Hello,

We build 1/14 scale radio-controlled cars and need a steering servo for them, both for new cars and as a spare. We expect to take 300,000 a year.

The car itself is fixed. The servo drops into an opening 30 by 15 mm, with 22 mm of depth below the mounting face. Four 4 mm screw posts stand on that face, 35 mm apart along the opening and 7.6 mm across it, and their washers clamp a thickness of 2 mm. End ribs beyond the posts are 40 mm apart. The steering arm turns about an axis square to the mounting face, 7.2 mm from the middle of the opening toward the end that has a 5 mm wide cable slot. The arm's hub has the 4.8 mm, 40-tooth spline. It is 2.8 mm deep, seats 11 mm above the mounting face, and is held by a 2 mm self-tapping screw that enters the shaft by 4 mm.

The receiver supplies 4.8 to 6 V and up to 1 A. It sends a pulse of 0.5 to 2.5 ms fifty times a second, which should mean 90° either way from centre. Its header has three 0.64 mm square pins at 2.54 mm pitch and takes a JR plug. It sits 170 mm of cable away from the opening.

At 6 V the servo must hold 2.2 kg on a 10 mm arm and turn at 600° per second without load. Drivers notice slop, so we allow no more than 3° of free play at the arm. The whole servo, with its cable, may weigh 20 g.

The cars run on dry, dusty ground; water is not a concern. Wheels do get jammed against kerbs for several seconds, and that must not burn the servo out. Our linkage has its own overload spring for hard knocks.

Regards

**Design reasoning**

## What the car asks of the shaft

Holding 2.2 kg at 10 mm takes 2.2 × 9.81 × 0.010 = 0.216 N m at stall. The other limits are 600°/s free, 1 A, 20 g and 3° of play. The opening leaves room for a case 28.2 × 14 mm, with 0.9 mm free at each end and 0.5 mm at each side.

Heights below are measured from the bottom face. The mounting face is at 19.7 mm, so the shaft must end at 30.7 mm.

## Fitting motor, sensor and gears into 28 mm

| Choice | Taken | Alternative | Why it loses |
|---|---|---|---|
| Motor | 10 × 12 × 15 mm can, parallel to the output | Can lying along the case | Needs a right-angle mesh; standing, every gear is a plain spur |
| Reduction | Four stages | Three stages of about 5.5:1 | An 8:44 last stage on 7.4 mm centres has a wheel of about 13 mm, too wide for the 12.4 mm between the walls, and still only module 0.285. At the same face its teeth bear (46 N / 0.285) / (52 N / 0.45) = 1.4 times the stress, too much for glass-filled nylon |
| Angle sensor | Potentiometer on the output axis | Potentiometer on the gear before it | That gear turns 180° × 3.125 = 562°, more than one turn |
| Case | Three sections, the middle one with a gear deck | Two halves and a loose gear plate | As many mouldings, and the plate has to be located and held down inside a half |

The motor stands at the end away from the shaft. The potentiometer hangs under the deck below the output, and the control board lies below it.

## A winding between starving and stripping the train

The tooth pairs are 7:33, 9:31, 8:26 and 8:25, together 165:1. I estimate the train's efficiency at 0.60 with the grease worn off and 0.73 when fresh.

The winding is 7.5 Ω and 17,500 rpm at 6 V, which is 3.07 mN m per ampere. Behind 0.25 Ω of bridge and lead it stalls at 6 / 7.75 = 0.77 A.

- Motor torque: 3.07 × (0.77 − 0.05) = 2.22 mN m.
- Output, worn: 2.22 × 165 × 0.60 = 0.220 N m.
- Output, fresh grease: 0.27 N m. This is the load case for the teeth.
- Free speed: 17,500 × 6 / 165 = 636°/s, before friction in the train.

A 4 Ω motor of the same free speed would stall at 6 / 4.25 = 1.4 A. That breaks the receiver's limit and nearly doubles the load on the teeth.

## Four meshes stacked on two pins

Gears 1 and 3 share a 1.0 mm pin; gear 2 turns on a 0.8 mm pin in line with the motor. The first three centre distances are 6.0 mm and the last is 7.4 mm. Modules rise from 0.3 to 0.45 and wheel faces from 0.8 to 3.3 mm as the torque grows.

The short pin needs a foot above the motor, so a hood on the deck covers the motor pinion and carries it. Gear 2 is a cup that drops over this hood. Gear 3's wheel passes the output shaft with 7.4 − 4.83 − 2.4 = 0.17 mm to spare, so it cannot grow.

The last mesh carries 268 N mm / 5.2 mm = 52 N in fresh grease. I estimate 111 MPa at its roots, against 120 for PA6-GF30. Gear 1 is acetal, so that the fastest plastic gear runs on brass and on nylon as an unlike pair. Its estimate is 60 MPa against 65.

Past their lead-ins, the long pin's two seats are 8.4 mm apart. Taken as a point load, the 52 N bends the pin with 52 × 4.3 × 4.1 / 8.4 = 109 N mm, or about 1.1 GPa, and the mesh above adds about a tenth. The pins are therefore hardened bearing steel, which yields at about 1.7 GPa.

## Carrying the arm without ball bearings

The shaft runs above in a sleeve in the gear cover and below on a 3.6 mm boss on the deck. The bearings' middles are 5.95 mm apart. The arm pushes with 27 N at mid-hub, 2.95 mm above the sleeve's middle, and the teeth with 52 N, 0.65 mm above the boss's. At worst the sleeve takes (27 × 8.9 + 52 × 0.65) / 5.95 = 46 N and the boss (27 × 2.95 + 52 × 5.3) / 5.95 = 60 N. The pressures are 46 / (4.8 × 2.1) = 4.6 MPa and 60 / (3.6 × 1.4) = 12 MPa, at slow, part-turn motion. Whether plain plastic bearings will do is not shown, as both partners are glass-filled: a wear test in dust must keep the play within 3°, or the boss needs a steel sleeve.

The potentiometer's bush is centred in the same boss. Four small crush ribs in the output gear grip the tip of its flatted shaft. They take out backlash but let the shaft slide and tilt.

A lug on the output wheel meets stops at ±100°. Clock, neutral and sensor can scatter by an estimated 9.2° at worst. The 0.8° left is too little to keep a valid pulse off the stops for certain, so the tester must write both ends of travel into the controller, not only the neutral. The 220° track still covers the 200° between the stops.

## Open-sided mounting holes

A 4.2 mm hole at 17.5 mm from the middle reaches 19.6 mm, and the end ribs stand at 20 mm. There is no room for a closed ring, so the ears end at 19.7 mm and the holes open outward through 2.6 mm mouths.

## What each piece is made of

At 300,000 a year every plastic piece earns its own mould. Case walls are 0.8 mm with 0.5° of draft.

| Piece | Material | Process | What it asks of the shape |
|---|---|---|---|
| Gear cover, middle case, bottom cover | PBT-GF30 | Injection moulding | Cored pads and bosses, draw along the shaft only |
| Output gear, gears 2 and 3 | PA6-GF30 | Injection moulding | Full-round tooth roots; gates kept off running faces |
| Gear 1 | Acetal | Injection moulding | Pinion rooted in its wheel |
| Motor pinion | Brass C360 | Turned, drilled, hobbed | Straight through bore and teeth |
| Control board | FR4 | Etched, placed, reflowed | 13 × 11.6 × 0.8 mm, notched for the case's posts |
| Pins, screws, motor, potentiometer, lead with plug | – | Bought | – |

The bores, pin seats and bearings need closer limits than the rest of each moulding, and so ground core pins.

## Wires, board and a jammed wheel

The board carries a controller, a 3.3 V regulator and an H-bridge of four MOSFETs. Two wires run to the motor and three to the potentiometer, long enough to solder with the board beside the case. No wire crosses a moving joint.

The flat lead leaves by a notch at the lower seam, at the cable-slot end; it is 3.55 mm wide, the slot 5 mm. The notch is 0.95 mm high and the wires are 1.15 mm, so closing the case pinches them as strain relief.

A jam draws 6 × 0.77 = 4.6 W. The controller's program must cut the duty to a third after 2 s at full drive. That leaves 0.26² × 7.5 = 0.5 W in the winding.

A motor reversed at full speed adds its own 5.6 V to the supply and would draw (6 + 5.6) / 7.75 = 1.5 A for a moment. Before each reversal the program must therefore brake the motor through the bridge until the potentiometer's wiper stands still. Braking draws nothing from the receiver, and driving off again takes 6 / 7.75 = 0.77 A at most. Each reversal takes a little longer for it.

## Building it from both sides of the deck

1. Glue the potentiometer and the motor, with its pinion on, into the middle case from below.
2. Lower gear 1 beside the hood, slide it 0.3 mm sideways under the hood's nose, then press in both pins.
3. Add gear 2, the output gear and gear 3. Gear 3 goes last because its wheel overlaps the other two.
4. Fit the gear cover. Teeth, pins and bearings are greased as they go in.
5. Solder the board, lay it on its posts and close the bottom cover.
6. Drive four 1.4 × 22 mm screws from below into the gear cover.

The same screws open it for service.

## Check against the brief

| Target | Verdict |
|---|---|
| Opening 30 × 15 mm, 22 mm deep | Met: 28.2 × 14, 19.7 deep |
| Posts, 2 mm clamp, ribs 40 mm apart | Met: 4.2 mm holes, 2.0 mm ears, 39.4 mm over the ears |
| Shaft place, spline, screw | Met: 7.2 mm off the middle, tip at 11.0 mm, 40 teeth on 4.8 mm, 3.1 mm clear of the collar for the 2.8 mm hub, 5 mm deep pilot hole for 4 mm of screw |
| 2.2 kg at 10 mm | Missed with worn grease: 0.220 N m calculated against 0.216, but only cold. Copper gains 0.4% of resistance per kelvin, so 5 K of warming use up the 2% in hand. Even the whole 5 g motor would warm that far in 5 K × 5 g × 0.45 J/(g K) / 4.5 W = 2.5 s, and the winding alone does so much sooner. It needs a lower resistance, within the 1 A, and the gears a stronger plastic to bear it. Missed beyond 2 s in any case, as the jam protection cuts the drive to a third. Before release the 2 s must be raised to the time for which the buyer needs the full load, and a servo with its grease worn off measured to bear the stall's heat and still hold the load that long |
| 600°/s at 6 V | To be tested: 636°/s before train friction |
| ±90° from the pulse | Met mechanically, with stops at ±100°; accuracy to be tested once both ends are trimmed, as the scatter can leave an arm at 81° |
| 3° free play | To be tested: about 2° estimated |
| 4.8 to 6 V, 1 A | Met at stall: 0.77 A. Open in a reversal: the bridge alone would let 1.5 A through, and the program that brakes the motor to a stop first is not in the model yet |
| JR plug, 170 mm of cable | Met: about 200 mm free |
| 20 g | Met: 17.8 g |
| Jam of several seconds | To be tested; it depends on the program, as the bridge has no cut-off of its own |
| Dry dust | To be tested: lipped seams, no gaskets |

The model still lacks the stronger winding and gears, the tighter axes or longer teeth, and the trimmed ends of travel, the braking and the longer time at full drive, which the controller's program needs before release.

The weak spots come from the small size and stay open:

- Stall torque has only 2% in hand once the grease has worn off, and none in a warm motor; the jam protection cannot tell a steady full load from a jam.
- Tooth margins are under a tenth. Heat or damp can use them up, so the gears' plastics must be chosen by their strength when warm and damp.
- Hitting a stop at full speed can break teeth, so the program must not command past ±90°.
- Even with the close limits, I estimate that about 3% of servos will have a mesh whose contact ratio dips just under 1, mostly the lightly loaded first one. The axes' 0.11 mm zone must be tightened, or the teeth lengthened, to end this.

design.py (build123d, millimetres) builds the pieces and their assembly, and ends with product, the parts list, where each made piece names the folder of its shop programs. Its other words: bodies: what moves as one, the first standing still; joins: how the copies of a body hold; joints: a tree, each at 0 in the pose drawn; couples: gears, screws, belts and cables; cables: drawn only; order: each copy with the way it comes from, and how far; show: about six seconds of the product at work; part_of: the larger machine; yearly: how many are made in a year; spec: the ratings, loads, sizes and flows of such a product; drives: what moves each axis; tools: tool points with their payload; tolerances: datums, sizes and fits that matter, by piece. Part 1 of 2:

FILE: design.py
"""Mini steering servo, 17 g class: three-part case, four spur stages, potentiometer feedback, three-wire lead.

The case pieces share one frame: Z along the output shaft from the bottom face, X along the case toward the lead.
"""
from math import acos, cos, pi, prod, radians, sin, tan

from build123d import *


# ---- Case
CASE_L, CASE_W, CASE_R = 28.2, 14.0, 0.7
LOWER_SEAM, UPPER_SEAM, SHOULDER = 8.6, 17.6, 25.8
EDGE_R, SEAM_BREAK = 0.3, 0.08
DRAFT = 0.5
WALL, RIB, ROOM_R, FLOOR_R = 0.8, 0.8, 0.4, 0.25
ROOM_L, ROOM_W = CASE_L - 2 * WALL, CASE_W - 2 * WALL
SLIP, RUN = 0.06, 0.12  # play inside the bought parts, and between two case pieces or round a bought part in the case
PIN_PRESS, SNUG = 0.01, 0.02  # a pin is tight in the deck; it and the pilots of motor and sensor are snug in their seats
BORE_PLAY, BOSS_PLAY = 0.03, 0.05  # gears on their pins, output wheel on its boss; these tool faces are ground to 0.01
SLEEVE_PLAY = 0.08  # the nylon shaft swells by 0.02 in it
BORE_BAND, PRESS_BAND = [-0.02, 0.04], [-0.01, 0.05]  # limits of the bores round the pins, and of the pins' seats in the deck
BEARING_BAND, JOURNAL_BAND = [-0.02, 0.055], [-0.055, 0.02]  # of the output's bearings and the motor's seat, and of the journals
AXIS_ZONE = 0.11  # in which each axis of the train lies, from the centre pin
FLOAT = 0.1  # room behind a part that must not hold a seam open
END_FLOAT, GAP = 0.15, 0.3  # whole end float on each axis, and room between wheels that pass: 0.12 of it is left at the worst
LEAD_IN, BREAK = 0.3, 0.15  # chamfers at bores, and at the ends of pins and small parts
LIP_T, LIP_H, LIP_SIDE, LIP_END = 0.35, 0.7, 21.0, 6.8  # locating lips of the lower seam
UPPER_LIP_H = 1.5  # it lines the gear cover up before the pins reach their seats
DIMPLE_D, DIMPLE_DEPTH, BOTTOM_DIMPLE_X, PAD_DIMPLE_X = 1.7, 0.2, 1.0, -5.0

# ---- Case screws: thread-forming, 1.4 x 22
SCREW_INSET, NOTCH, NOTCH_R, NOTCH_DEPTH = 1.5, 2.85, 1.3, 1.0
SCREW_DX, SCREW_DY = CASE_L - 2 * SCREW_INSET, CASE_W - 2 * SCREW_INSET
HEAD_D, HEAD_H, HEAD_R = 2.3, 0.75, 0.45
RECESS_L, RECESS_W, RECESS_DEPTH = 1.4, 0.35, 0.5
SCREW_D, SCREW_L, SCREW_PITCH, THREAD_L = 1.4, 22.0, 0.45, 7.0
CLEAR_D, PILOT_D, PILOT_FROM, PILOT_TO, CORNER_R = 1.5, 1.1, 19.0, 23.8, 1.55
CORNER = SCREW_INSET + CORNER_R

# ---- Gear cover
EAR_Z, EAR_T, EAR_SPAN, EAR_R = 19.7, 2.0, 39.4, 0.9
EAR_HOLE_D, EAR_HOLE_DX, EAR_HOLE_DY, EAR_MOUTH = 4.2, 35.0, 7.6, 2.6
EAR_MARK_D, EAR_MARK_DEPTH = 2.0, 0.1  # ejector marks under the ears
SLOPE_RUN, SLOPE_DROP = 2.2, 1.1
PAD_X, PAD_L, PAD_W, PAD_R, PAD_TOP, PAD_EDGE_R = -6.5, 9.4, 12.8, 0.4, 27.1, 0.2
TOWER_FLAT, COLLAR_D, COLLAR_TOP = 5.8, 9.0, 27.6
PIN_BOSS_D, PIN_BOSS_BLEND = 3.6, 0.2
ROOF, HIGH_ROOF = SHOULDER - WALL, PAD_TOP - WALL

# ---- Gear train: module, teeth of the pinion, teeth of the wheel, width of the wheel
STAGES = [(0.3, 7, 33, 0.8), (0.3, 9, 31, 0.9), (0.35, 8, 26, 1.8), (0.45, 8, 25, 3.3)]
INNER_CENTRES, OUTPUT_CENTRES = 6.0, 7.4  # the first three stages, and the last
PRESSURE_ANGLES, BACKLASH = (20, 22.5, 22.5, 22.5), 0.045
# Tooth form: profile shift, tip diameter, and the diameter at which the flank runs into its full-round root
PINION_FORMS = [(0.6, 2.92, 1.96), (0.35, 3.44, 2.48), (0.25, 3.65, 2.56), (0.2, 4.67, 3.31)]
WHEEL_FORMS = [(-0.6, 10.16, 9.32), (-0.35, 9.66, 8.72), (-0.1, 9.66, 8.55), (-0.26, 11.76, 10.45)]
# At the rated 0.216 N m, on one tooth, the roots of the four stages bend with 29, 70, 85 and 90 MPa, notch included.
# A stall in fresh grease gives 0.27 N m and 111 MPa; PA6-GF30 bears 120.
# Gear 1, the fastest, is acetal, which bears 65: its pinion is longer than the mesh and rooted in the wheel, and sees 60 at most.
# Contact ratios are 1.20, 1.26, 1.24 and 1.24, and stay above 1 with all play taken up. The output has 2 degrees of lash.
RATIOS = [wheel / pinion for _, pinion, wheel, _ in STAGES]
FACES = [stage[3] for stage in STAGES]
OUTPUT_X = 7.2
CENTRE_X = OUTPUT_X - OUTPUT_CENTRES
MOTOR_X = CENTRE_X - INNER_CENTRES
DECK_Z, DECK_TOP, GEAR1_Z = 16.1, 16.9, 17.1
GEAR2_Z = GEAR1_Z + FACES[0] + GAP
GEAR3_Z = OUTPUT_Z = GEAR2_Z + FACES[1] + GAP
WHEEL3_Z = OUTPUT_Z + FACES[3] + GAP
STACK_FLOAT, SIDE_FLOAT = END_FLOAT / 3, END_FLOAT / 2  # at each thrust face of gears 1 and 3, and of the other two
GEAR2_TOP, GEAR3_TOP = ROOF - SIDE_FLOAT, WHEEL3_Z + FACES[2]
PINION_Z, PINION_H, PINION_PRESS = 16.8, 1.4, 0.015
CENTRE_PIN_D, CENTRE_PIN_L, CENTRE_PIN_Z = 1.0, 12.0, 14.4
SHORT_PIN_D, SHORT_PIN_L, SHORT_PIN_Z = 0.8, 7.2, 19.1
SEAT_SLOT = 0.1  # the short pin's seat in the cover is this much longer than wide, along the line of the pins
SEAT_D, GEAR1_HUB_D = 2.6, 2.1  # boss round a pin's seat, and the thrust hub between gears 1 and 3
HOOD_D, HOOD_BORE, HOOD_NOSE_D, HOOD_RELIEF_D = 5.0, 3.3, 2.2, 10.6  # over the motor pinion
HOOD_ROOF, HOOD_TOP, HOOD_THRUST = 18.5, 20.8, 21.0
CUP_BORE, CUP_R, CUP_WELL_D, CUP_WELL_DEPTH, NECK_D = 5.3, 0.6, 7.3, 0.25, 3.8  # gear 2 covers the hood
CUP_DEPTH = HOOD_THRUST + SIDE_FLOAT - GEAR2_Z
GATES, WELL_RING, WELL_D, WELL_DEPTH = 3, 2.5, 1.4, 0.4  # the gates are sunk in wells, so that their stubs rub nowhere

# ---- Output shaft: the fine 4.8 mm 40T spline of small servos' arms, with a pilot hole for their 2 mm screw
SHAFT_D, SPLINE_ROOT_D, SPLINE_TEETH, SPLINE_TOP, SPLINE_CHAMFER = 4.8, 4.5, 40, 30.7, 0.3
GROOVE_FLOOR, GROOVE_MOUTH, GROOVE_DEPTH, SPLINE_FROM = 0.08, 0.34, 0.2, 27.4
ARM_PILOT_D, ARM_PILOT_DEPTH, ARM_REACH = 1.7, 5.0, 10
BOSS_D, BOSS_TOP = 3.6, 21.4  # lower bearing
GUSSET_TOP, GUSSET_FLAT, GUSSET_FOOT, GUSSET_REACH = 19.0, 2.2, 17.6, 5.5
HUB_D, RIM_BORE, WEB_T = 5.4, 7.6, 1.2
SLEEVE_D = 6.6  # upper bearing, moulded in the tower
LUG_W, LUG_REACH, STOP_FROM, STOP_T, STOP_BORE = 1.6, 4.8, 2.2, 2.0, 5.6
TRAVEL, STOP_ANGLE = 90, 100  # each way from the centre; the stops lie beyond the scatter of clock and potentiometer, and within its track
STOP_RELIEF_D = 10.1  # room for the wheel of gear 3 behind the stops

# ---- Motor, 10 x 12 x 15 can
VOLTS, MOTOR_RPM, MOTOR_OHMS, FREE_AMPS = 6, 17500, 7.5, 0.05
BRIDGE_OHMS = 0.25  # two MOSFETs, lead and plug
MOTOR_CONSTANT = (VOLTS - FREE_AMPS * MOTOR_OHMS) / (MOTOR_RPM * pi / 30)  # 3.07 mN m an ampere
STALL_AMPS = VOLTS / (MOTOR_OHMS + BRIDGE_OHMS)  # 0.77 A, which gives 2.22 mN m
MOTOR_D, MOTOR_FLATS, MOTOR_L, MOTOR_R = 12.0, 10.0, 15.0, 0.5
MOTOR_CAP, MOTOR_SEAM, MOTOR_TAIL_D, MOTOR_TAIL_H = 1.3, 0.15, 4.0, 0.2
MOTOR_BOSS_D, MOTOR_BOSS_H, MOTOR_SHAFT_D, MOTOR_SHAFT_OUT = 4.0, 0.5, 1.0, 2.2
MOTOR_TAG_Y, MOTOR_TAG_OUT, MOTOR_TAG_Z = 3.2, 0.9, 1.8
MOTOR_RIB_Y, MOTOR_RIB_H, PARTITION_T = 2.0, 6.5, 1.0
TAG_W, TAG_T = 1.0, 0.3
PINION_BORE = MOTOR_SHAFT_D - PINION_PRESS

# ---- Potentiometer, 9 mm square
POT_W, POT_H, POT_R, POT_BORE_DEPTH = 9.0, 3.5, 1.0, 3.0
POT_PILOT_D, POT_PILOT_H = 2.6, 1.2  # its bush centres it in the boss on which the output gear runs
POT_SHAFT_D, POT_FLATS, POT_SHAFT_TOP = 2.0, 1.4, 24.0
POT_TAG_PITCH, POT_TAG_Y, POT_TAG_L = 2.5, 3.6, 1.8
POT_RIB_Y, POT_RIB_H = 1.8, 2.9
SOCKET_PLAY, SOCKET_TOP = 0.2, 24.3  # keyed socket in the output gear
CRUSH, CRUSH_R, CRUSH_PITCH, CRUSH_L = 0.04, 0.2, 0.8, 1.4  # its crush ribs

# ---- Control board; its places are measured from its middle, along the case's X and Y
BOARD_L, BOARD_W, BOARD_T, BOARD_X, BOARD_Z = 13.0, 11.6, 0.8, 6.4, 3.4
BOARD_CORNER, BOARD_CORNER_R, BOARD_NOTCH_W = 2.0, 1.5, 1.1
POST_XS, POST_Y, POST_W, PEG_Y, PEG_D = (-4.9, 3.0), 4.7, 1.1, 5.7, 0.7
LEAD_HOLES = [(2.9, 1.8), (2.9, 0), (2.9, -1.8)]  # signal, plus, ground
MOTOR_HOLES = [(-5.35, -3.5), (-5.35, 3.5)]
POT_HOLES = [(-2.3, 4.75), (-1.0, 4.75), (0.3, 4.75)]  # 3.3 V, wiper, ground
LEAD_HOLE_D, WIRE_HOLE_D, WIRE_D = 0.8, 0.6, 0.6
WIRE_BEND, MOTOR_LOOP_Z, MOTOR_LOOP_Y, SENSOR_LOOP_Y = 2.0, 7.3, 0.35, -3.0  # slack in the five inner wires

# ---- Lead and JR plug: three sockets for 0.64 mm square pins at 2.54 mm pitch
LEAD_D, LEAD_PITCH = 1.15, 1.2
CORE_D, STRIPPED_L = 0.7, 1.2
EXIT_W, EXIT_H, EXIT_RUN = 3.7, 0.95, 1.7  # bare notch that pinches the lead, and the straight run outside it
LEAD_Z = LOWER_SEAM - EXIT_H / 2
PLUG_L, PLUG_W, PLUG_T, PLUG_PITCH, PLUG_KEY = 14.0, 7.6, 2.6, 2.54, 0.4
GRIP_L, GRIP_W, GRIP_T, GRIP_MARK_D = 5.0, 8.0, 3.0, 1.4
WINDOW_TO, LATCH_TO, LATCH_W, ENTRY_W = 10.0, 8.2, 0.9, 1.0
BARB_L, BARB_H, CONTACT_R, CHANNEL_DEPTH = 1.5, 0.35, 0.3, 0.5
CONTACT_W, CONTACT_FROM, CONTACT_TO, CONTACT_T, CRIMP_L, PIN_W = 1.6, 1.0, 13.2, 0.2, 2.0, 0.64
PLUG_AT, PLUG_HEADING, PLUG_DIP = (60.8, -47.2), 239, 11
LEAD_WAY = [(21.4, -8.8, 6.8, 15), (29.7, -9.3, 7.2, 22), (38.5, -9.4, 7.8, 22), (47.5, -9.3, 8.2, 22), (55.3, -9.9, 8.8, 22),
            (62.1, -13.1, 10.0, 12), (66.0, -18.5, 12.8, 5), (65.4, -23.4, 15.4, 0), (62.0, -28.7, 15.1, -5), (56.3, -36.1, 13.2, -10),
            (49.1, -42.0, 11.1, -12), (42.4, -43.2, 10.0, -10), (35.1, -40.6, 9.1, 0), (31.5, -36.0, 5.9, 8), (31.5, -30.3, 5.0, 25),
            (32.5, -25.4, 5.0, 25), (33.7, -17.5, 4.1, 22), (37.8, -10.2, 3.9, 5), (44.2, -5.9, 7.2, -12), (50.8, -7.8, 11.4, -15),
            (57.0, -12.3, 13.7, -5), (62.5, -18.0, 13.1, -15), (66.5, -26.7, 10.5, -15), (67.2, -34.5, 9.7, -5), (65.3, -40.8, 8.6, 8)]

ON = (Align.CENTER, Align.CENTER, Align.MIN)
UNDER = (Align.CENTER, Align.CENTER, Align.MAX)
RIGHTWARD, LEFTWARD = (Align.MIN, Align.CENTER), (Align.MAX, Align.CENTER)


# ---------------------------------------------------------------- Shared sketches and features
def upward(z):
    return Plane.XY.offset(z)


def downward(z):
    return Plane(origin=(0, 0, z), x_dir=(1, 0, 0), z_dir=(0, 0, -1))


def polar(radius, angle):
    return radius * cos(angle), radius * sin(angle)


def involute_teeth(module, teeth, pressure_angle, shift, tip_d, form_d):
    """Outline of a spur gear with a tooth on +X and half of the mesh's backlash; each root is one arc, tangent to both flanks."""
    alpha, step = radians(pressure_angle), 2 * pi / teeth
    base, tip, foot = module * teeth / 2 * cos(alpha), tip_d / 2, form_d / 2
    at_base = (pi / 2 + 2 * shift * tan(alpha) - BACKLASH / module / 2) / teeth + tan(alpha) - alpha
    start = max(base, foot)
    radii = [start + (tip - start) * (k / 5) ** 1.5 for k in range(6)]
    flank = [(r, at_base - tan(acos(base / r)) + acos(base / r)) for r in radii]
    inward = flank[0][1] - acos(base / start) + pi
    with BuildSketch(mode=Mode.PRIVATE) as outline:
        with BuildLine():
            for k in range(teeth):
                rising, falling = ([polar(r, k * step + side * a) for r, a in flank] for side in (-1, 1))
                Spline(rising)
                RadiusArc(rising[-1], falling[-1], -tip)
                Spline(falling[::-1])
                before, after, beyond = (polar(foot, k * step + a) for a in (-flank[0][1], flank[0][1], step - flank[0][1]))
                if foot < base:  # the flank is radial inside the base circle
                    Line(before, rising[0])
                    Line(falling[0], after)
                TangentArc(after, beyond, tangent=polar(1, k * step + inward))
        make_face()
    return outline.sketch


def pinion_teeth(stage):
    module, teeth, _, _ = STAGES[stage]
    return involute_teeth(module, teeth, PRESSURE_ANGLES[stage], *PINION_FORMS[stage])


def wheel_teeth(stage):
    """Turned so that a gap faces the pinion's tooth."""
    module, _, teeth, _ = STAGES[stage]
    return involute_teeth(module, teeth, PRESSURE_ANGLES[stage], *WHEEL_FORMS[stage]).rotate(Axis.Z, 180 + 180 / teeth)


def gate_wells():
    """A ring of wells: mouths on z = 0, floors below."""
    with BuildPart(mode=Mode.PRIVATE) as wells:
        with PolarLocations(WELL_RING, GATES):
            Cone(WELL_D / 2 - WELL_DEPTH / 2, WELL_D / 2, WELL_DEPTH, align=UNDER)
    return wells.part


def corner_bosses(root, height):
    """The four corner bosses, each round about its screw and run out into both walls."""
    with BuildPart(mode=Mode.PRIVATE) as boss:
        with BuildSketch():
            RectangleRounded(2 * CORNER, 2 * CORNER, CORNER_R)
        extrude(amount=height)
        draft(boss.faces().filter_by(Axis.Z, reverse=True), Plane.XY, DRAFT)
    with BuildPart(mode=Mode.PRIVATE) as bosses:
        with Locations(root), GridLocations(CASE_L, CASE_W, 2, 2):
            add(boss.part)
    return bosses.part


def lips(play=0.0):
    """Outline of the lower seam's lips, which the room leaves on the inner half of both sides and of the motor end."""
    with BuildSketch(mode=Mode.PRIVATE) as strips:
        Rectangle(LIP_SIDE + play, ROOM_W + 2 * LIP_T + play)
        with Locations((-ROOM_L / 2, 0)):
            Rectangle(2 * LIP_T + play, LIP_END + play)
    return strips.sketch


def d_shape(diameter, flat):
    """Outline of the tower: half round toward the lead, square toward the motor."""
    with BuildSketch(mode=Mode.PRIVATE) as outline:
        with Locations((OUTPUT_X, 0)):
            Circle(diameter / 2)
            Rectangle(diameter, diameter, align=LEFTWARD, mode=Mode.SUBTRACT)
            Rectangle(flat, diameter, align=LEFTWARD)
        fillet(outline.vertices().group_by(Axis.X)[0], PAD_R)
    return outline.sketch


def flatted(diameter, flats):
    """A round with two flats, which face X."""
    with BuildSketch(mode=Mode.PRIVATE) as outline:
        Circle(diameter / 2)
        Rectangle(flats, 2 * diameter, mode=Mode.INTERSECT)
    return outline.sketch


def seat(diameter, depth):
    """A bore with its lead-in: mouth on z = 0, floor below."""
    with BuildPart(mode=Mode.PRIVATE) as bore:
        Cylinder(diameter / 2, depth, align=UNDER)
        Cone(diameter / 2, diameter / 2 + LEAD_IN, LEAD_IN, align=UNDER)
    return bore.part


def screw_hole(length):
    """A clearance hole that narrows by the draft from its mouth on z = 0."""
    with BuildPart(mode=Mode.PRIVATE) as hole:
        Cone(CLEAR_D / 2 + length * tan(radians(DRAFT)), CLEAR_D / 2, length, align=ON)
    return hole.part


# ---------------------------------------------------------------- Case
def bottom_room():
    with BuildPart(mode=Mode.PRIVATE) as room:
        with BuildSketch(downward(LOWER_SEAM)):
            RectangleRounded(ROOM_L, ROOM_W, ROOM_R)
        extrude(amount=LOWER_SEAM - WALL, taper=DRAFT)
        fillet(room.edges().group_by(Axis.Z)[0], FLOOR_R)
        add(corner_bosses(upward(WALL), LOWER_SEAM - WALL), mode=Mode.SUBTRACT)
        # Plinths keep a full wall round the notches for the screw heads
        with BuildSketch(upward(WALL)):
            with GridLocations(CASE_L, CASE_W, 2, 2):
                RectangleRounded(2 * (NOTCH + WALL), 2 * (NOTCH + WALL), NOTCH_R + WALL)
        extrude(amount=NOTCH_DEPTH, mode=Mode.SUBTRACT)
        # Ledges under the board; they leave it float, so that the seam closes
        with BuildSketch(upward(WALL)):
            for x in POST_XS:
                with Locations((BOARD_X + x, 0)), GridLocations(0, ROOM_W, 1, 2):
                    Rectangle(RIB, ROOM_W - 2 * POST_Y)
        extrude(amount=BOARD_Z - 2 * FLOAT - WALL, mode=Mode.SUBTRACT)
    return room.part


def make_bottom_cover():
    with BuildPart() as cover:
        with BuildSketch(downward(LOWER_SEAM)):
            RectangleRounded(CASE_L, CASE_W, CASE_R)
        extrude(amount=LOWER_SEAM, taper=DRAFT)
        fillet(cover.edges().group_by(Axis.Z)[0], EDGE_R)
        chamfer(cover.edges().group_by(Axis.Z)[-1], SEAM_BREAK)
        add(bottom_room(), mode=Mode.SUBTRACT)
        # Rabbet for the middle case's lips
        with BuildSketch(downward(LOWER_SEAM)):
            add(lips(RUN))
        extrude(amount=LIP_H + FLOAT, mode=Mode.SUBTRACT)
        # Corner notches for the screw heads
        with BuildSketch():
            with GridLocations(CASE_L, CASE_W, 2, 2):
                RectangleRounded(2 * NOTCH, 2 * NOTCH, NOTCH_R)
        extrude(amount=NOTCH_DEPTH, mode=Mode.SUBTRACT)
        with Locations(downward(LOWER_SEAM)), GridLocations(SCREW_DX, SCREW_DY, 2, 2):
            add(screw_hole(LOWER_SEAM - NOTCH_DEPTH), mode=Mode.SUBTRACT)
        # Notch that pinches the lead against the middle case, as its strain relief
        with Locations((ROOM_L / 2, 0, LEAD_Z)):
            Box(3 * WALL, EXIT_W, EXIT_H, mode=Mode.SUBTRACT)
        with Locations((BOTTOM_DIMPLE_X, 0)):
            Cone(DIMPLE_D / 2, DIMPLE_D / 2 - DIMPLE_DEPTH, DIMPLE_DEPTH, align=ON, mode=Mode.SUBTRACT)
    return cover.part


def hanging_posts():
    """They reach from the deck to the board; below the lips they stand clear of the bottom cover's walls"""
    tip = BOARD_Z + BOARD_T
    with BuildPart(mode=Mode.PRIVATE) as post:
        Box(POST_W, ROOM_W - 2 * POST_Y, DECK_Z - tip, align=ON)
        draft(post.faces().filter_by(Axis.Z, reverse=True), Plane.XY, DRAFT)
    with BuildPart(mode=Mode.PRIVATE) as posts:
        for x in POST_XS:
            with Locations(downward(DECK_Z)), Locations((BOARD_X + x, 0)), GridLocations(0, ROOM_W, 1, 2):
                add(post.part)
        Box(CASE_L, ROOM_W + 2 * LIP_T, DECK_Z, align=ON, mode=Mode.INTERSECT)
        with BuildSketch(upward(tip)), GridLocations(0, CASE_W, 1, 2):
            Rectangle(CASE_L, 2 * (WALL + FLOAT))
        extrude(amount=LOWER_SEAM - LIP_H - tip, taper=DRAFT, mode=Mode.SUBTRACT)
    return posts.part


def middle_room():
    """The chamber under the deck, with the pockets of motor and potentiometer"""
    depth = DECK_Z - LOWER_SEAM + LIP_H
    with BuildPart(mode=Mode.PRIVATE) as room:
        with BuildSketch(upward(DECK_Z - depth)):
            Rectangle(ROOM_L, ROOM_W)
        extrude(amount=depth, taper=DRAFT)
        add(corner_bosses(downward(DECK_Z), depth), mode=Mode.SUBTRACT)
        add(hanging_posts(), mode=Mode.SUBTRACT)
        # A partition and two ribs bear on the motor's flats
        flat = (MOTOR_FLATS + RUN) / 2
        with BuildSketch(downward(DECK_Z)):
            with Locations((MOTOR_X + flat, 0)):
                Rectangle(PARTITION_T, CASE_W, align=RIGHTWARD)
            with Locations((MOTOR_X - flat, -MOTOR_RIB_Y), (MOTOR_X - flat, MOTOR_RIB_Y)):
                Rectangle(3, WALL, align=LEFTWARD)
        extrude(amount=MOTOR_RIB_H, taper=DRAFT, mode=Mode.SUBTRACT)
        # Six ribs keep the potentiometer from turning and take its glue in shear; the centre pin is seated between two of them
        grip = (POT_W + RUN) / 2
        with BuildSketch(downward(DECK_Z)):
            for y in (-POT_RIB_Y, POT_RIB_Y):
                with Locations((OUTPUT_X + grip, y)):
                    Rectangle(2, RIB, align=RIGHTWARD)
                with Locations((OUTPUT_X - grip, y)):
                    Rectangle(OUTPUT_CENTRES - grip + 0.5, RIB, align=LEFTWARD)
            with Locations((OUTPUT_X, 0)), GridLocations(0, ROOM_W, 1, 2):
                Rectangle(RIB, ROOM_W - 2 * grip)
        extrude(amount=POT_RIB_H, mode=Mode.SUBTRACT)
        with Locations((CENTRE_X + 0.4, 0, DECK_Z)):
            Box(2, 2 * POT_RIB_Y, DECK_Z - CENTRE_PIN_Z + RIB, align=UNDER, mode=Mode.SUBTRACT)
        # Bosses, posts and ribs are rounded into the walls, and all of them into the deck
        upright = room.edges().filter_by(lambda e: abs((e % 0).Z) > 0.9)
        fillet([e for e in upright if min(ROOM_L / 2 - abs(e.center().X), ROOM_W / 2 - abs(e.center().Y)) < FLOAT], ROOM_R)
        fillet(room.edges().group_by(Axis.Z)[-1], FLOOR_R)
    return room.part


def deck_well():
    """The room above the gear deck, inside the upper lip"""
    with BuildPart(mode=Mode.PRIVATE) as well:
        with BuildSketch(upward(DECK_TOP)):
            Rectangle(ROOM_L - 2 * RIB, ROOM_W - 2 * RIB)
            with GridLocations(CASE_L, CASE_W, 2, 2):
                RectangleRounded(2 * CORNER, 2 * CORNER, CORNER_R, mode=Mode.SUBTRACT)
        extrude(amount=UPPER_SEAM + UPPER_LIP_H - DECK_TOP)
        fillet(well.edges().group_by(Axis.Z)[0], FLOOR_R)
    return well.part


def make_middle_case():
    with BuildPart() as case:
        with BuildSketch(upward(LOWER_SEAM)):
            RectangleRounded(CASE_L, CASE_W, CASE_R)
        extrude(amount=UPPER_SEAM - LOWER_SEAM, taper=DRAFT)
        chamfer(case.edges().group_by(Axis.Z)[-1], SEAM_BREAK)
        with BuildSketch(downward(LOWER_SEAM)):
            add(lips())
        extrude(amount=LIP_H)
        add(middle_room(), mode=Mode.SUBTRACT)
        # Posts that hold the board down; their tips enter its notches
        add(hanging_posts())
        for x in POST_XS:
            with Locations((BOARD_X + x, 0, BOARD_Z + BOARD_T)), GridLocations(0, 2 * PEG_Y, 1, 2):
                Cone(PEG_D / 2 - 0.08, PEG_D / 2, BOARD_T - 0.1, align=UNDER)
        # Gear deck, sunk inside a lip that locates the gear cover
        with BuildSketch(upward(UPPER_SEAM)):
            Rectangle(ROOM_L - RUN, ROOM_W - RUN)
            with GridLocations(CASE_L, CASE_W, 2, 2):
                Rectangle(2 * CORNER + 2 * RUN, 2 * CORNER + 2 * RUN, mode=Mode.SUBTRACT)
        extrude(amount=UPPER_LIP_H, taper=DRAFT)
        chamfer(case.edges().group_by(Axis.Z)[-1], LEAD_IN)
        add(deck_well(), mode=Mode.SUBTRACT)
        with Locations(upward(LOWER_SEAM)), GridLocations(SCREW_DX, SCREW_DY, 2, 2):
            add(screw_hole(UPPER_SEAM - LOWER_SEAM), mode=Mode.SUBTRACT)
        # Hood over the motor pinion: it seats the short pin, and is open toward gear 1
        with BuildSketch(upward(DECK_TOP)):
            with Locations((MOTOR_X, 0)):
                Circle(HOOD_D / 2)
            with Locations((CENTRE_X, 0)):
                Circle(HOOD_RELIEF_D / 2, mode=Mode.SUBTRACT)
        extrude(amount=HOOD_TOP - DECK_TOP, taper=DRAFT)
        with Locations((MOTOR_X, 0, HOOD_ROOF)):
            Cylinder(HOOD_NOSE_D / 2, HOOD_THRUST - HOOD_ROOF, align=ON)
        with Locations((MOTOR_X, 0, DECK_Z)):
            Cylinder(HOOD_BORE / 2, HOOD_ROOF - DECK_Z, align=ON, mode=Mode.SUBTRACT)
            Cylinder((MOTOR_BOSS_D + SNUG) / 2, DECK_TOP - DECK_Z, align=ON, mode=Mode.SUBTRACT)
        with Locations((MOTOR_X, 0, HOOD_THRUST)):
            add(seat(SHORT_PIN_D - PIN_PRESS, HOOD_THRUST - SHORT_PIN_Z), mode=Mode.SUBTRACT)
        # Seat of the centre pin, with a thrust face for gear 1
        with Locations((CENTRE_X, 0, GEAR1_Z - STACK_FLOAT)):
            Cylinder(SEAT_D / 2, RIB, align=UNDER)
            add(seat(CENTRE_PIN_D - PIN_PRESS, GEAR1_Z - STACK_FLOAT - CENTRE_PIN_Z), mode=Mode.SUBTRACT)
        # Boss round the potentiometer's shaft, on which the output gear runs, with three gussets
        with Locations((OUTPUT_X, 0, DECK_TOP)):
            Cone(BOSS_D / 2 + 0.04, BOSS_D / 2, OUTPUT_Z - DECK_TOP, align=ON)
            Cylinder(BOSS_D / 2, BOSS_TOP - DECK_TOP, align=ON)
        chamfer(case.edges().group_by(Axis.Z)[-1], LEAD_IN)
        for angle in (-90, 0, 90):
            with BuildSketch(Plane(Location((OUTPUT_X, 0, 0), (0, 0, angle)) * Plane.XZ.location)):
                Polygon((0, DECK_TOP), (GUSSET_REACH, DECK_TOP), (GUSSET_REACH, GUSSET_FOOT), (GUSSET_FLAT, GUSSET_TOP), (0, GUSSET_TOP), align=None)
            extrude(amount=RIB / 2, both=True)
        with Locations((OUTPUT_X, 0, DECK_Z)):
            Cone(POT_SHAFT_D / 2 + 0.15, POT_SHAFT_D / 2 + 0.1, BOSS_TOP - DECK_Z, align=ON, mode=Mode.SUBTRACT)
        with Locations(downward(DECK_Z)), Locations((OUTPUT_X, 0)):
            add(seat(POT_PILOT_D + SNUG, POT_PILOT_H + FLOAT), mode=Mode.SUBTRACT)
    return case.part


def beyond_slope(depth):
    """What lies outside the sloped corner at the motor end, taken so far under the outside."""
    run = Vector(SLOPE_RUN, SLOPE_DROP)
    foot = Vector(-CASE_L / 2, SHOULDER - SLOPE_DROP) + Vector(run.Y, -run.X).normalized() * depth
    with BuildPart(mode=Mode.PRIVATE) as wedge:
        with BuildSketch(Plane.XZ):
            Polygon(foot - run, foot + run * 2, foot + Vector(-run.X, 2 * run.Y), align=None)
        extrude(amount=CASE_W, both=True)
    return wedge.part


def gear_room():
    """The gear chamber, with the seats of the pins and the two stop shoulders"""
    with BuildPart(mode=Mode.PRIVATE) as room:
        with BuildSketch(upward(UPPER_SEAM)):
            RectangleRounded(ROOM_L, ROOM_W, ROOM_R)
        extrude(amount=ROOF - UPPER_SEAM, taper=DRAFT)
        fillet(room.edges().group_by(Axis.Z)[-1], FLOOR_R)
        add(beyond_slope(WALL), mode=Mode.SUBTRACT)
        add(corner_bosses(downward(ROOF), ROOF - UPPER_SEAM), mode=Mode.SUBTRACT)
        # Pad and tower are cored out, round the short pin's boss and the shaft's sleeve, which a rib ties to the centre pin's side
        with BuildSketch(upward(ROOF)):
            with Locations((PAD_X, 0)):
                RectangleRounded(PAD_L - 2 * WALL, PAD_W - 2 * WALL, ROOM_R)
            add(d_shape(PAD_W - 2 * WALL, TOWER_FLAT - WALL))
            with Locations((OUTPUT_X, 0)):
                Circle(SLEEVE_D / 2, mode=Mode.SUBTRACT)
                Rectangle(TOWER_FLAT, RIB, align=LEFTWARD, mode=Mode.SUBTRACT)
        extrude(amount=HIGH_ROOF - ROOF)
        with Locations((MOTOR_X, 0, ROOF)):
            Cylinder(SEAT_D / 2, HIGH_ROOF - ROOF, align=ON, mode=Mode.SUBTRACT)
        # The lug of the output gear meets these shoulders; they run into the sleeve, and stand clear of the shaft and of gear 3
        with BuildSketch(upward(WHEEL3_Z)):
            for side in (-1, 1):
                with Locations(Location((OUTPUT_X, 0), side * STOP_ANGLE)), Locations((STOP_FROM, side * (LUG_W + STOP_T) / 2)):
                    Rectangle(CASE_W / 2 - STOP_FROM, STOP_T, align=RIGHTWARD)
            with Locations((OUTPUT_X, 0)):
                Circle(STOP_BORE / 2, mode=Mode.SUBTRACT)
        extrude(amount=HIGH_ROOF - WHEEL3_Z, mode=Mode.SUBTRACT)
        with Locations((CENTRE_X, 0, WHEEL3_Z)):
            Cylinder(STOP_RELIEF_D / 2, ROOF - WHEEL3_Z, align=ON)
        with Locations((CENTRE_X, 0, GEAR3_TOP + STACK_FLOAT)):
            Cylinder(SEAT_D / 2, WALL, align=ON, mode=Mode.SUBTRACT)
    return room.part


def make_gear_cover():
    with BuildPart() as cover:
        with BuildSketch(upward(EAR_Z)):
            RectangleRounded(CASE_L, CASE_W, CASE_R)
        extrude(amount=SHOULDER - EAR_Z, taper=DRAFT)
        add(beyond_slope(0), mode=Mode.SUBTRACT)
        fillet([e for e in cover.edges() if e.bounding_box().min.Z > EAR_Z + EAR_T], EDGE_R)
        with BuildSketch(downward(EAR_Z)):
            RectangleRounded(CASE_L, CASE_W, CASE_R)
        extrude(amount=EAR_Z - UPPER_SEAM, taper=DRAFT)
        # Ears, each with two open-sided holes
        with BuildSketch(upward(EAR_Z)):
            RectangleRounded(EAR_SPAN, CASE_W, EAR_R)
        extrude(amount=EAR_T, taper=DRAFT)
        with BuildSketch(upward(EAR_Z)):
            with GridLocations(EAR_HOLE_DX, EAR_HOLE_DY, 2, 2):
                Circle(EAR_HOLE_D / 2)
            with GridLocations(EAR_SPAN, EAR_HOLE_DY, 2, 2):
                Rectangle(EAR_SPAN - EAR_HOLE_DX, EAR_MOUTH)
        extrude(amount=EAR_T, mode=Mode.SUBTRACT)
        with Locations(upward(EAR_Z)), GridLocations(EAR_HOLE_DX, 0, 2, 1):
            Cylinder(EAR_MARK_D / 2, EAR_MARK_DEPTH, align=ON, mode=Mode.SUBTRACT)
        # Pad over gear 2, tower and collar round the shaft, and the boss over the centre pin, which runs into both
        with BuildSketch(upward(SHOULDER)) as crown:
            with Locations((PAD_X, 0)):
                RectangleRounded(PAD_L, PAD_W, PAD_R)
            add(d_shape(PAD_W, TOWER_FLAT))
            with Locations((CENTRE_X, 0)):
                Circle(PIN_BOSS_D / 2)
            fillet(crown.vertices().sort_by_distance((CENTRE_X, 0))[:4], PIN_BOSS_BLEND)
        extrude(amount=PAD_TOP - SHOULDER)
        fillet(cover.edges().group_by(Axis.Z)[-1], PAD_EDGE_R)
        with Locations((OUTPUT_X, 0, PAD_TOP)):
            Cylinder(COLLAR_D / 2, COLLAR_TOP - PAD_TOP, align=ON)
        fillet(cover.edges().group_by(Axis.Z)[-1], PAD_EDGE_R)
        with Locations((PAD_DIMPLE_X, 0, PAD_TOP)):
            Cone(DIMPLE_D / 2 - DIMPLE_DEPTH, DIMPLE_D / 2, DIMPLE_DEPTH, align=UNDER, mode=Mode.SUBTRACT)
        add(gear_room(), mode=Mode.SUBTRACT)
        # The shaft's bearing, and the seat of the centre pin, which dowels the cover to the deck
        seats = [(OUTPUT_X, ROOF, SHAFT_D + SLEEVE_PLAY, COLLAR_TOP),
                 (CENTRE_X, GEAR3_TOP + STACK_FLOAT, CENTRE_PIN_D + SNUG, CENTRE_PIN_Z + CENTRE_PIN_L + FLOAT)]
        for x, mouth, diameter, floor in seats:
            with Locations(downward(mouth)), Locations((x, 0)):
                add(seat(diameter, floor - mouth), mode=Mode.SUBTRACT)
        # The short pin's seat is a slot: it takes up the scatter of the pins' distance, and bears the teeth's force on its flanks
        with BuildSketch(upward(ROOF)), Locations((MOTOR_X, 0)):
            SlotCenterToCenter(SEAT_SLOT, SHORT_PIN_D + SNUG)
        extrude(amount=SHORT_PIN_Z + SHORT_PIN_L + FLOAT - ROOF, mode=Mode.SUBTRACT)
        with BuildSketch(upward(ROOF)), Locations((MOTOR_X, 0)):
            SlotCenterToCenter(SEAT_SLOT, SHORT_PIN_D + SNUG + 2 * LEAD_IN)
        extrude(amount=LEAD_IN, taper=45, mode=Mode.SUBTRACT)
        # Stepped holes in which the case screws form their threads
        with Locations(upward(UPPER_SEAM)), GridLocations(SCREW_DX, SCREW_DY, 2, 2):
            Cylinder(CLEAR_D / 2, PILOT_FROM - UPPER_SEAM, align=ON, mode=Mode.SUBTRACT)
            Cylinder(PILOT_D / 2, PILOT_TO - UPPER_SEAM, align=ON, mode=Mode.SUBTRACT)
    return cover.part


# ---------------------------------------------------------------- Gear train
def make_motor_pinion():
    """Pressed on the motor's shaft"""
    with BuildPart() as pinion:
        extrude(pinion_teeth(0), PINION_H)
        Cylinder(PINION_BORE / 2, PINION_H, align=ON, mode=Mode.SUBTRACT)
    return pinion.part


def make_gear_1():
    """Lowest on the centre pin: wheel below, pinion above, and a plain hub on which gear 3 rests"""
    height = GEAR3_Z - STACK_FLOAT - GEAR1_Z
    with BuildPart() as gear:
        extrude(wheel_teeth(0), FACES[0])
        extrude(pinion_teeth(1), GEAR3_Z - GAP - GEAR1_Z)
        Cylinder(GEAR1_HUB_D / 2, height, align=ON)
        with Locations((0, 0, height)):
            add(seat(CENTRE_PIN_D + BORE_PLAY, height), mode=Mode.SUBTRACT)
        with Locations(downward(0)):
            add(gate_wells(), mode=Mode.SUBTRACT)
    return gear.part


def make_gear_2():
    """On the short pin: a toothed ring, a cup that covers the hood, and a tall pinion"""
    height, neck = GEAR2_TOP - GEAR2_Z, WHEEL3_Z - GAP - GEAR2_Z
    with BuildPart() as gear:
        extrude(wheel_teeth(1), FACES[1])
        Cylinder(CUP_BORE / 2 + RIB, CUP_DEPTH + RIB, align=ON)
        fillet(gear.edges().group_by(Axis.Z)[-1], CUP_R)
        Cylinder(NECK_D / 2, neck, align=ON)
        with BuildSketch(upward(neck)):
            add(pinion_teeth(2))
        extrude(amount=height - neck)
        Cylinder(CUP_BORE / 2, CUP_DEPTH, align=ON, mode=Mode.SUBTRACT)
        Cone(CUP_WELL_D / 2, CUP_WELL_D / 2 - CUP_WELL_DEPTH / 2, CUP_WELL_DEPTH, align=ON, mode=Mode.SUBTRACT)
        with Locations(downward(CUP_DEPTH)):
            add(seat(SHORT_PIN_D + BORE_PLAY, height - CUP_DEPTH), mode=Mode.SUBTRACT)
    return gear.part


def make_gear_3():
    """Uppermost on the centre pin: pinion below, wheel above"""
    height = GEAR3_TOP - GEAR3_Z
    with BuildPart() as gear:
        extrude(pinion_teeth(3), height)
        with BuildSketch(upward(height - FACES[2])):
            add(wheel_teeth(2))
        extrude(amount=FACES[2])
        with Locations(downward(0)):
            add(seat(CENTRE_PIN_D + BORE_PLAY, height), mode=Mode.SUBTRACT)
        with Locations((0, 0, height)):
            add(gate_wells(), mode=Mode.SUBTRACT)
    return gear.part


def make_output_gear():
    top, spline_from, thrust = SPLINE_TOP - OUTPUT_Z, SPLINE_FROM - OUTPUT_Z, BOSS_TOP + SIDE_FLOAT - OUTPUT_Z
    with BuildPart() as gear:
        Cylinder(SHAFT_D / 2, top, align=ON)
        chamfer(gear.edges().group_by(Axis.Z)[-1], SPLINE_CHAMFER)
        with BuildSketch(upward(spline_from)):
            with PolarLocations(SPLINE_ROOT_D / 2, SPLINE_TEETH):
                Polygon((0, -GROOVE_FLOOR / 2), (GROOVE_DEPTH, -GROOVE_MOUTH / 2), (GROOVE_DEPTH, GROOVE_MOUTH / 2), (0, GROOVE_FLOOR / 2), align=None)
        extrude(amount=top - spline_from, mode=Mode.SUBTRACT)
        with Locations((0, 0, top)):
            add(seat(ARM_PILOT_D, ARM_PILOT_DEPTH), mode=Mode.SUBTRACT)
        # Wheel, cored out between hub and rim
        extrude(wheel_teeth(3), FACES[3])
        with BuildSketch():
            Circle(RIM_BORE / 2)
            Circle(HUB_D / 2, mode=Mode.SUBTRACT)
        extrude(amount=FACES[3] - WEB_T, mode=Mode.SUBTRACT)
        # Stop lug; its top takes the end thrust against the sleeve
        with BuildSketch(upward(FACES[3])):
            Rectangle(LUG_REACH, LUG_W, align=RIGHTWARD)
        extrude(amount=ROOF - SIDE_FLOAT - OUTPUT_Z - FACES[3])
        # Bore that runs on the deck's boss, and keyed socket for the potentiometer
        with Locations(downward(0)):
            add(seat(BOSS_D + BOSS_PLAY, thrust), mode=Mode.SUBTRACT)
        extrude(flatted(POT_SHAFT_D + SOCKET_PLAY, POT_FLATS + SOCKET_PLAY), SOCKET_TOP - OUTPUT_Z, mode=Mode.SUBTRACT)
        with Locations((0, 0, thrust)):
            Cone(POT_SHAFT_D / 2 + RUN, POT_FLATS / 2, 2 * LEAD_IN, align=ON, mode=Mode.SUBTRACT)
        # Four short crush ribs hold only the tip of the flats: the sensor has no backlash, and its shaft can slide and tilt, so it takes no side load
        with BuildSketch(downward(SOCKET_TOP - OUTPUT_Z)):
            with GridLocations(POT_FLATS + 2 * (CRUSH_R - CRUSH), CRUSH_PITCH, 2, 2):
                Circle(CRUSH_R)
        extrude(amount=CRUSH_L)
    return gear.part


def dowel(diameter, length):
    with BuildPart() as pin:
        Cylinder(diameter / 2, length, align=ON)
        chamfer(pin.edges().filter_by(GeomType.CIRCLE), BREAK)
    return pin.part


def make_centre_pin():
    return dowel(CENTRE_PIN_D, CENTRE_PIN_L)


def make_short_pin():
    return dowel(SHORT_PIN_D, SHORT_PIN_L)


# ---------------------------------------------------------------- Motor, sensor and board
def make_motor():
    """Front face on z = 0, two solder tags on the brush cap"""
    with BuildPart() as motor:
        extrude(flatted(MOTOR_D, MOTOR_FLATS), -MOTOR_L)
        fillet(motor.edges().group_by(Axis.Z)[-1], MOTOR_R)
        with BuildSketch(upward(MOTOR_CAP - MOTOR_L)):
            Circle(MOTOR_D)
            add(flatted(MOTOR_D - 2 * MOTOR_SEAM, MOTOR_FLATS - 2 * MOTOR_SEAM), mode=Mode.SUBTRACT)
        extrude(amount=MOTOR_SEAM, mode=Mode.SUBTRACT)
        Cylinder(MOTOR_BOSS_D / 2, MOTOR_BOSS_H, align=ON)
        chamfer(motor.edges().group_by(Axis.Z)[-1], BREAK)
        with Locations((0, 0, -MOTOR_L)):
            Cylinder(MOTOR_TAIL_D / 2, MOTOR_TAIL_H, align=UNDER)
        with Locations((MOTOR_FLATS / 2, 0, MOTOR_TAG_Z - DECK_Z)), GridLocations(0, 2 * MOTOR_TAG_Y, 1, 2):
            Box(2 * MOTOR_TAG_OUT, TAG_W, TAG_T, align=UNDER)
        with Locations((0, 0, -MOTOR_L)):
            Cylinder((MOTOR_SHAFT_D + BORE_PLAY) / 2, MOTOR_L + MOTOR_BOSS_H, align=ON, mode=Mode.SUBTRACT)
    return motor.part


def make_motor_shaft():
    with BuildPart() as shaft:
        with Locations((0, 0, MOTOR_SHAFT_OUT)):
            Cylinder(MOTOR_SHAFT_D / 2, MOTOR_SHAFT_OUT + MOTOR_L - FLOAT, align=UNDER)
        chamfer(shaft.edges().group_by(Axis.Z)[-1], BREAK)
    return shaft.part


def make_potentiometer():
    """Mounting face on z = 0, three solder tags below"""
    with BuildPart() as pot:
        with BuildSketch():
            RectangleRounded(POT_W, POT_W, POT_R)
        extrude(amount=-POT_H)
        chamfer(pot.edges().group_by(Axis.Z)[-1], EDGE_R)
        Cylinder(POT_PILOT_D / 2, POT_PILOT_H, align=ON)
        chamfer(pot.edges().group_by(Axis.Z)[-1], BREAK)
        with Locations((0, POT_TAG_Y, -POT_H)), GridLocations(POT_TAG_PITCH, 0, 3, 1):
            Box(TAG_W, TAG_T, POT_TAG_L, align=UNDER)
        with Locations((0, 0, POT_PILOT_H)):
            Cylinder((POT_SHAFT_D + SLIP) / 2, POT_PILOT_H + POT_BORE_DEPTH, align=UNDER, mode=Mode.SUBTRACT)
    return pot.part


def make_potentiometer_shaft():
    with BuildPart() as shaft:
        with Locations((0, 0, BOSS_TOP - DECK_Z)):
            Cylinder(POT_SHAFT_D / 2, BOSS_TOP - DECK_Z + POT_BORE_DEPTH - FLOAT, align=UNDER)
        extrude(flatted(POT_SHAFT_D, POT_FLATS), POT_SHAFT_TOP - DECK_Z)
        chamfer(shaft.edges().group_by(Axis.Z)[-1], 0.2)
    return shaft.part


def board_outline():
    with BuildSketch(mode=Mode.PRIVATE) as outline:
        Rectangle(BOARD_L, BOARD_W)
        with Locations((BOARD_L / 2, 0)), GridLocations(0, BOARD_W, 1, 2):
            RectangleRounded(2 * BOARD_CORNER, 2 * BOARD_CORNER, BOARD_CORNER_R, mode=Mode.SUBTRACT)
        for x in POST_XS:
            with Locations((x, 0)), GridLocations(0, BOARD_W, 1, 2):
                Circle(BOARD_NOTCH_W / 2, mode=Mode.SUBTRACT)
    return outline.sketch


def make_control_board():
    """It lies turned over, its controller toward the bottom cover, so its own y is the case's -Y"""
    with BuildPart() as board:
        with BuildSketch():
            add(board_outline())
            for holes, diameter in ((LEAD_HOLES, LEAD_HOLE_D), (MOTOR_HOLES + POT_HOLES, WIRE_HOLE_D)):
                with Locations(*[(x, -y) for x, y in holes]):
                    Circle(diameter / 2, mode=Mode.SUBTRACT)
        extrude(amount=BOARD_T)
    return board.part


# ---------------------------------------------------------------- Screws, plug and lead
def make_case_screw():
    with BuildPart() as screw:
        Cylinder(HEAD_D / 2, HEAD_H, align=ON)
        fillet(screw.edges().group_by(Axis.Z)[-1], HEAD_R)
        with BuildSketch(downward(HEAD_H)):
            Rectangle(RECESS_L, RECESS_W)
            Rectangle(RECESS_W, RECESS_L)
        extrude(amount=RECESS_DEPTH, taper=10, mode=Mode.SUBTRACT)
        Cylinder(SCREW_D / 2, SCREW_L, align=UNDER)
        chamfer(screw.edges().group_by(Axis.Z)[0], 0.25)
    return screw.part


def make_plug_housing():
    """Wires enter at x = 0; the latch fingers face -Y, the two keying chamfers +Y."""
    pocket = CONTACT_W + SLIP
    with BuildPart() as plug:
        with BuildSketch(Plane.YZ) as nose:
            Rectangle(PLUG_T, PLUG_W)
            chamfer(nose.vertices().group_by(Axis.X)[-1], PLUG_KEY)
        extrude(amount=PLUG_L)
        chamfer(plug.edges().group_by(Axis.X)[-1], BREAK)
        with Locations((0, -PLUG_T / 2)):
            Box(GRIP_L, GRIP_T, GRIP_W, align=(Align.MIN, Align.MIN, Align.CENTER))
        with BuildSketch(Plane.XZ.offset(PLUG_T / 2 - GRIP_T)), Locations((GRIP_L / 2, 0)):
            Circle(GRIP_MARK_D / 2)
        extrude(amount=DIMPLE_DEPTH, mode=Mode.SUBTRACT)
        for width, depth in ((pocket, CONTACT_TO), (ENTRY_W, PLUG_L)):
            with BuildSketch(Plane.YZ):
                with GridLocations(0, PLUG_PITCH, 1, 3):
                    Rectangle(width, width)
            extrude(amount=depth, mode=Mode.SUBTRACT)
        with BuildSketch(Plane.XZ):
            with Locations((GRIP_L, 0)), GridLocations(0, PLUG_PITCH, 1, 3):
                Rectangle(WINDOW_TO - GRIP_L, pocket, align=RIGHTWARD)
                Rectangle(LATCH_TO - GRIP_L, LATCH_W, align=RIGHTWARD, mode=Mode.SUBTRACT)
        extrude(amount=PLUG_T, mode=Mode.SUBTRACT)
        # A barb on each finger drops behind its contact's box
        for z in (-PLUG_PITCH, 0, PLUG_PITCH):
            with BuildSketch(upward(z)):
                Polygon((LATCH_TO - BARB_L, -pocket / 2), (LATCH_TO, -pocket / 2), (LATCH_TO, BARB_H - pocket / 2), align=None)
            extrude(amount=LATCH_W / 2, both=True)
    return plug.part


def make_plug_contact():
    """Crimp barrels for insulation and core, open channel and socket box, along X."""
    box_from = LATCH_TO + SLIP
    with BuildPart() as contact:
        with BuildSketch(Plane.YZ.offset(CONTACT_FROM)):
            RectangleRounded(CONTACT_W, CONTACT_W, CONTACT_R)
        extrude(amount=CONTACT_TO - CONTACT_FROM)
        with Locations((CONTACT_FROM + 2 * CRIMP_L, CHANNEL_DEPTH - CONTACT_W / 2)):
            Box(box_from - CONTACT_FROM - 2 * CRIMP_L, CONTACT_W, 2 * CONTACT_W, align=(Align.MIN, Align.MAX, Align.CENTER), mode=Mode.SUBTRACT)
        for barrels, diameter in ((1, LEAD_D), (2, CORE_D)):
            with BuildSketch(Plane.YZ):
                Circle(diameter / 2)
            extrude(amount=CONTACT_FROM + barrels * CRIMP_L, mode=Mode.SUBTRACT)
        with BuildSketch(Plane.YZ.offset(box_from + CONTACT_T)):
            Rectangle(CONTACT_W - 2 * CONTACT_T, PIN_W)
        extrude(amount=CONTACT_TO - box_from, mode=Mode.SUBTRACT)
    return contact.part


def point(place, x, y, z):
    return (place * Location((x, y, z))).position


def way(place, x, y, z):
    return point(Location((0, 0, 0), place.orientation), x, y, z).normalized()


def lead_stations(k):
    """Places and headings of one wire along the free lead."""
    middles = [point(SERVO, CASE_L / 2, 0, LEAD_Z), *(Vector(p[:3]) for p in LEAD_WAY), PLUG.position]
    for before, here, after, (*_, lean) in zip(middles, middles[1:], middles[2:], LEAD_WAY):
        along = ((here - before).normalized() + (after - here).normalized()).normalized()
        left = Vector(0, 0, 1).cross(along).normalized()
        across = along.cross(left) * cos(radians(lean)) + left * sin(radians(lean))
        yield here + across * k * LEAD_PITCH, along

def lead_wire(k):
    """One wire of the flat lead, as it lies from its hole in the board to its contact: k is 1 for signal, 0 for plus, -1 for ground."""
    hole_x, hole_y = LEAD_HOLES[1 - k]
    hole = point(SERVO, BOARD_X + hole_x, hole_y, BOARD_Z + BOARD_T)
    wall, free = (point(SERVO, x, k * LEAD_PITCH, LEAD_Z) for x in (ROOM_L / 2, CASE_L / 2 + EXIT_RUN))
    entry, crimp = (point(PLUG, x, 0, k * PLUG_PITCH) for x in (0, CONTACT_FROM + CRIMP_L))
    up, out, ahead = way(SERVO, 0, 0, 1), way(SERVO, 1, 0, 0), way(PLUG, 1, 0, 0)
    places, headings = zip(*lead_stations(k))
    with BuildPart() as wire:
        with BuildLine() as path:
            Spline(hole, wall, tangents=(up, out), tangent_scalars=(1.2, 1.2))
            Line(wall, free)
            Spline(free, *places, entry, tangents=(out, *headings, ahead))
            Line(entry, crimp)
        with BuildSketch(Plane(hole, z_dir=up)):
            Circle(LEAD_D / 2)
        sweep(path=path.line)
        # Both ends are stripped
        with Locations(Plane(hole, z_dir=up)):
            Cylinder(CORE_D / 2, STRIPPED_L, align=UNDER)
        with Locations(Plane(crimp, z_dir=ahead)):
            Cylinder(CORE_D / 2, CRIMP_L, align=ON)
    return wire.part


def make_signal_wire():
    return lead_wire(1)


def make_plus_wire():
    return lead_wire(0)


def make_ground_wire():
    return lead_wire(-1)


SERVO = Location((0, 0, CASE_W / 2), (90, 0, 0))
PLUG_Z = PLUG_L * sin(radians(PLUG_DIP)) + PLUG_W / 2 * cos(radians(PLUG_DIP))
PLUG = Location((*PLUG_AT, PLUG_Z), (0, 0, PLUG_HEADING)) * Rotation(0, PLUG_DIP, 0)
SCREWS = [(sx * SCREW_DX / 2, sy * SCREW_DY / 2) for sx in (-1, 1) for sy in (-1, 1)]

if __name__ == "__main__":
    screw, contact = make_case_screw(), make_plug_contact()
    assembly = Compound(children=[
        SERVO * make_middle_case(),  # Middle case-1
        SERVO * make_gear_cover(),  # Gear cover-1
        SERVO * make_bottom_cover(),  # Bottom cover-1
        SERVO * Location((OUTPUT_X, 0, OUTPUT_Z)) * make_output_gear(),  # Output gear-1
        SERVO * Location((CENTRE_X, 0, GEAR3_Z)) * make_gear_3(),  # Gear 3-1
        SERVO * Location((MOTOR_X, 0, GEAR2_Z)) * make_gear_2(),  # Gear 2-1
        SERVO * Location((CENTRE_X, 0, GEAR1_Z)) * make_gear_1(),  # Gear 1-1
        SERVO * Location((MOTOR_X, 0, PINION_Z)) * make_motor_pinion(),  # Motor pinion-1
        SERVO * Location((CENTRE_X, 0, CENTRE_PIN_Z)) * make_centre_pin(),  # Centre pin-1
        SERVO * Location((MOTOR_X, 0, SHORT_PIN_Z)) * make_short_pin(),  # Short pin-1
        SERVO * Location((MOTOR_X, 0, DECK_Z)) * make_motor(),  # Motor-1
        SERVO * Location((MOTOR_X, 0, DECK_Z)) * make_motor_shaft(),  # Motor shaft-1
        SERVO * Location((OUTPUT_X, 0, DECK_Z)) * make_potentiometer(),  # Potentiometer-1
        SERVO * Location((OUTPUT_X, 0, DECK_Z)) * make_potentiometer_shaft(),  # Potentiometer shaft-1
        SERVO * Location((BOARD_X, 0, BOARD_Z + BOARD_T), (180, 0, 0)) * make_control_board(),  # Control board-1
        *[SERVO * Location((x, y, NOTCH_DEPTH), (180, 0, 0)) * screw for x, y in SCREWS],  # Case screw
        Location() * make_signal_wire(),  # Signal wire-1
        Location() * make_plus_wire(),  # Plus wire-1
        Location() * make_ground_wire(),  # Ground wire-1
        PLUG * make_plug_housing(),  # Plug housing-1
        *[PLUG * Location((0, 0, k * PLUG_PITCH)) * contact for k in (1, 0, -1)],  # Plug contact
    ])


def listed(vector):
    return [round(v, 3) for v in vector]


def station(at, heading):
    return ["case", listed(point(SERVO, *at)), listed(way(SERVO, *heading))]


def motor_wire(side, colour):
    """Up from the motor's tag, past the board's edge, and over a slack loop into its hole."""
    x, y = MOTOR_HOLES[side > 0]
    tag = Vector(MOTOR_X + MOTOR_FLATS / 2 + MOTOR_TAG_OUT - WIRE_D / 2 - SLIP, side * MOTOR_TAG_Y, MOTOR_TAG_Z)
    rise, fall = Vector(tag.X, side * MOTOR_LOOP_Y, MOTOR_LOOP_Z), Vector(BOARD_X + x, y, MOTOR_LOOP_Z)
    span = fall - rise
    return {"d": WIRE_D, "finish": colour, "through": [
        station(tag, (0, 0, 1)), station(rise, (0, 0, 1)), station(rise + span / 2 + Vector(0, 0, span.length / 2), span),
        station(fall, (0, 0, -1)), station((fall.X, y, BOARD_Z + BOARD_T), (0, 0, -1))]}


def sensor_wire(k, colour):
    """From its tag across the case, and folded back over the board into its hole."""
    x, y = BOARD_X + POT_HOLES[k][0], POT_HOLES[k][1]
    upper, lower = DECK_Z - POT_H - POT_TAG_L + WIRE_D / 2, BOARD_Z + BOARD_T + WIRE_BEND
    fold = (upper - lower) / 2
    return {"d": WIRE_D, "finish": colour, "through": [
        station((OUTPUT_X + (k - 1) * POT_TAG_PITCH, POT_TAG_Y - TAG_T / 2, upper), (0, -1, 0)), station((x, SENSOR_LOOP_Y, upper), (0, -1, 0)),
        station((x, SENSOR_LOOP_Y - fold, upper - fold), (0, 0, -1)), station((x, SENSOR_LOOP_Y, lower), (0, 1, 0)),
        station((x, y - WIRE_BEND, lower), (0, 1, 0)), station((x, y, BOARD_Z + BOARD_T), (0, 0, -1))]}


def hinge(name, x, z, **more):
    return {"name": name, "type": "hinge", "on": "case", "moves": name, "at": listed(point(SERVO, x, 0, z)), "axis": ABOVE, **more}


def fit(at, band, **more):
    return {"at": listed(at), "size": band, **more}


ABOVE, BELOW = listed(way(SERVO, 0, 0, 1)), listed(way(SERVO, 0, 0, -1))
CASE = {"material": "PBT-GF30", "finish": "#242527 plastic"}
FILLED_NYLON = {"material": "PA6-GF30", "finish": "#b5a765 plastic"}
MOTOR = f"brushed DC can motor N20, 10 x 12 x 15, {VOLTS} V, {MOTOR_RPM} rpm, {MOTOR_OHMS} ohm; stalled 2.3 mN m and 0.8 A"
POTENTIOMETER = "rotary carbon potentiometer 5 kOhm linear over 220 degrees, 9 mm, pilot bush, flatted shaft"
JR_LEAD = "servo supply and signal lead 6 V 3 A: three-core flat cable with crimped JR plug, 2.54 mm pitch"
WIRE = {"bought": JR_LEAD, "material": "PVC", "flexible": True, "grams": 0.8}
WIRES = ["Signal wire-1", "Plus wire-1", "Ground wire-1"]
SEAM_FACE = [0, (WALL - CASE_W) / 2, UPPER_SEAM]
DECK_SEAT, DECK_BOSS = (CENTRE_X, 0, DECK_Z), (OUTPUT_X + BOSS_D / 2, 0, BOSS_TOP - WALL)
COVER_SEAT, COVER_SLEEVE = (CENTRE_X, 0, SHOULDER), (OUTPUT_X, 0, HIGH_ROOF)
EFFICIENCY = 0.6  # of the whole train with its grease worn off; 0.73 with fresh grease
STALL_TORQUE = round(MOTOR_CONSTANT * (STALL_AMPS - FREE_AMPS) * prod(RATIOS) * EFFICIENCY, 3)  # N m

product = {
    "name": "RC steering servo, 17 g class",
    "yearly": 300000,
    "part_of": "radio-controlled model car",
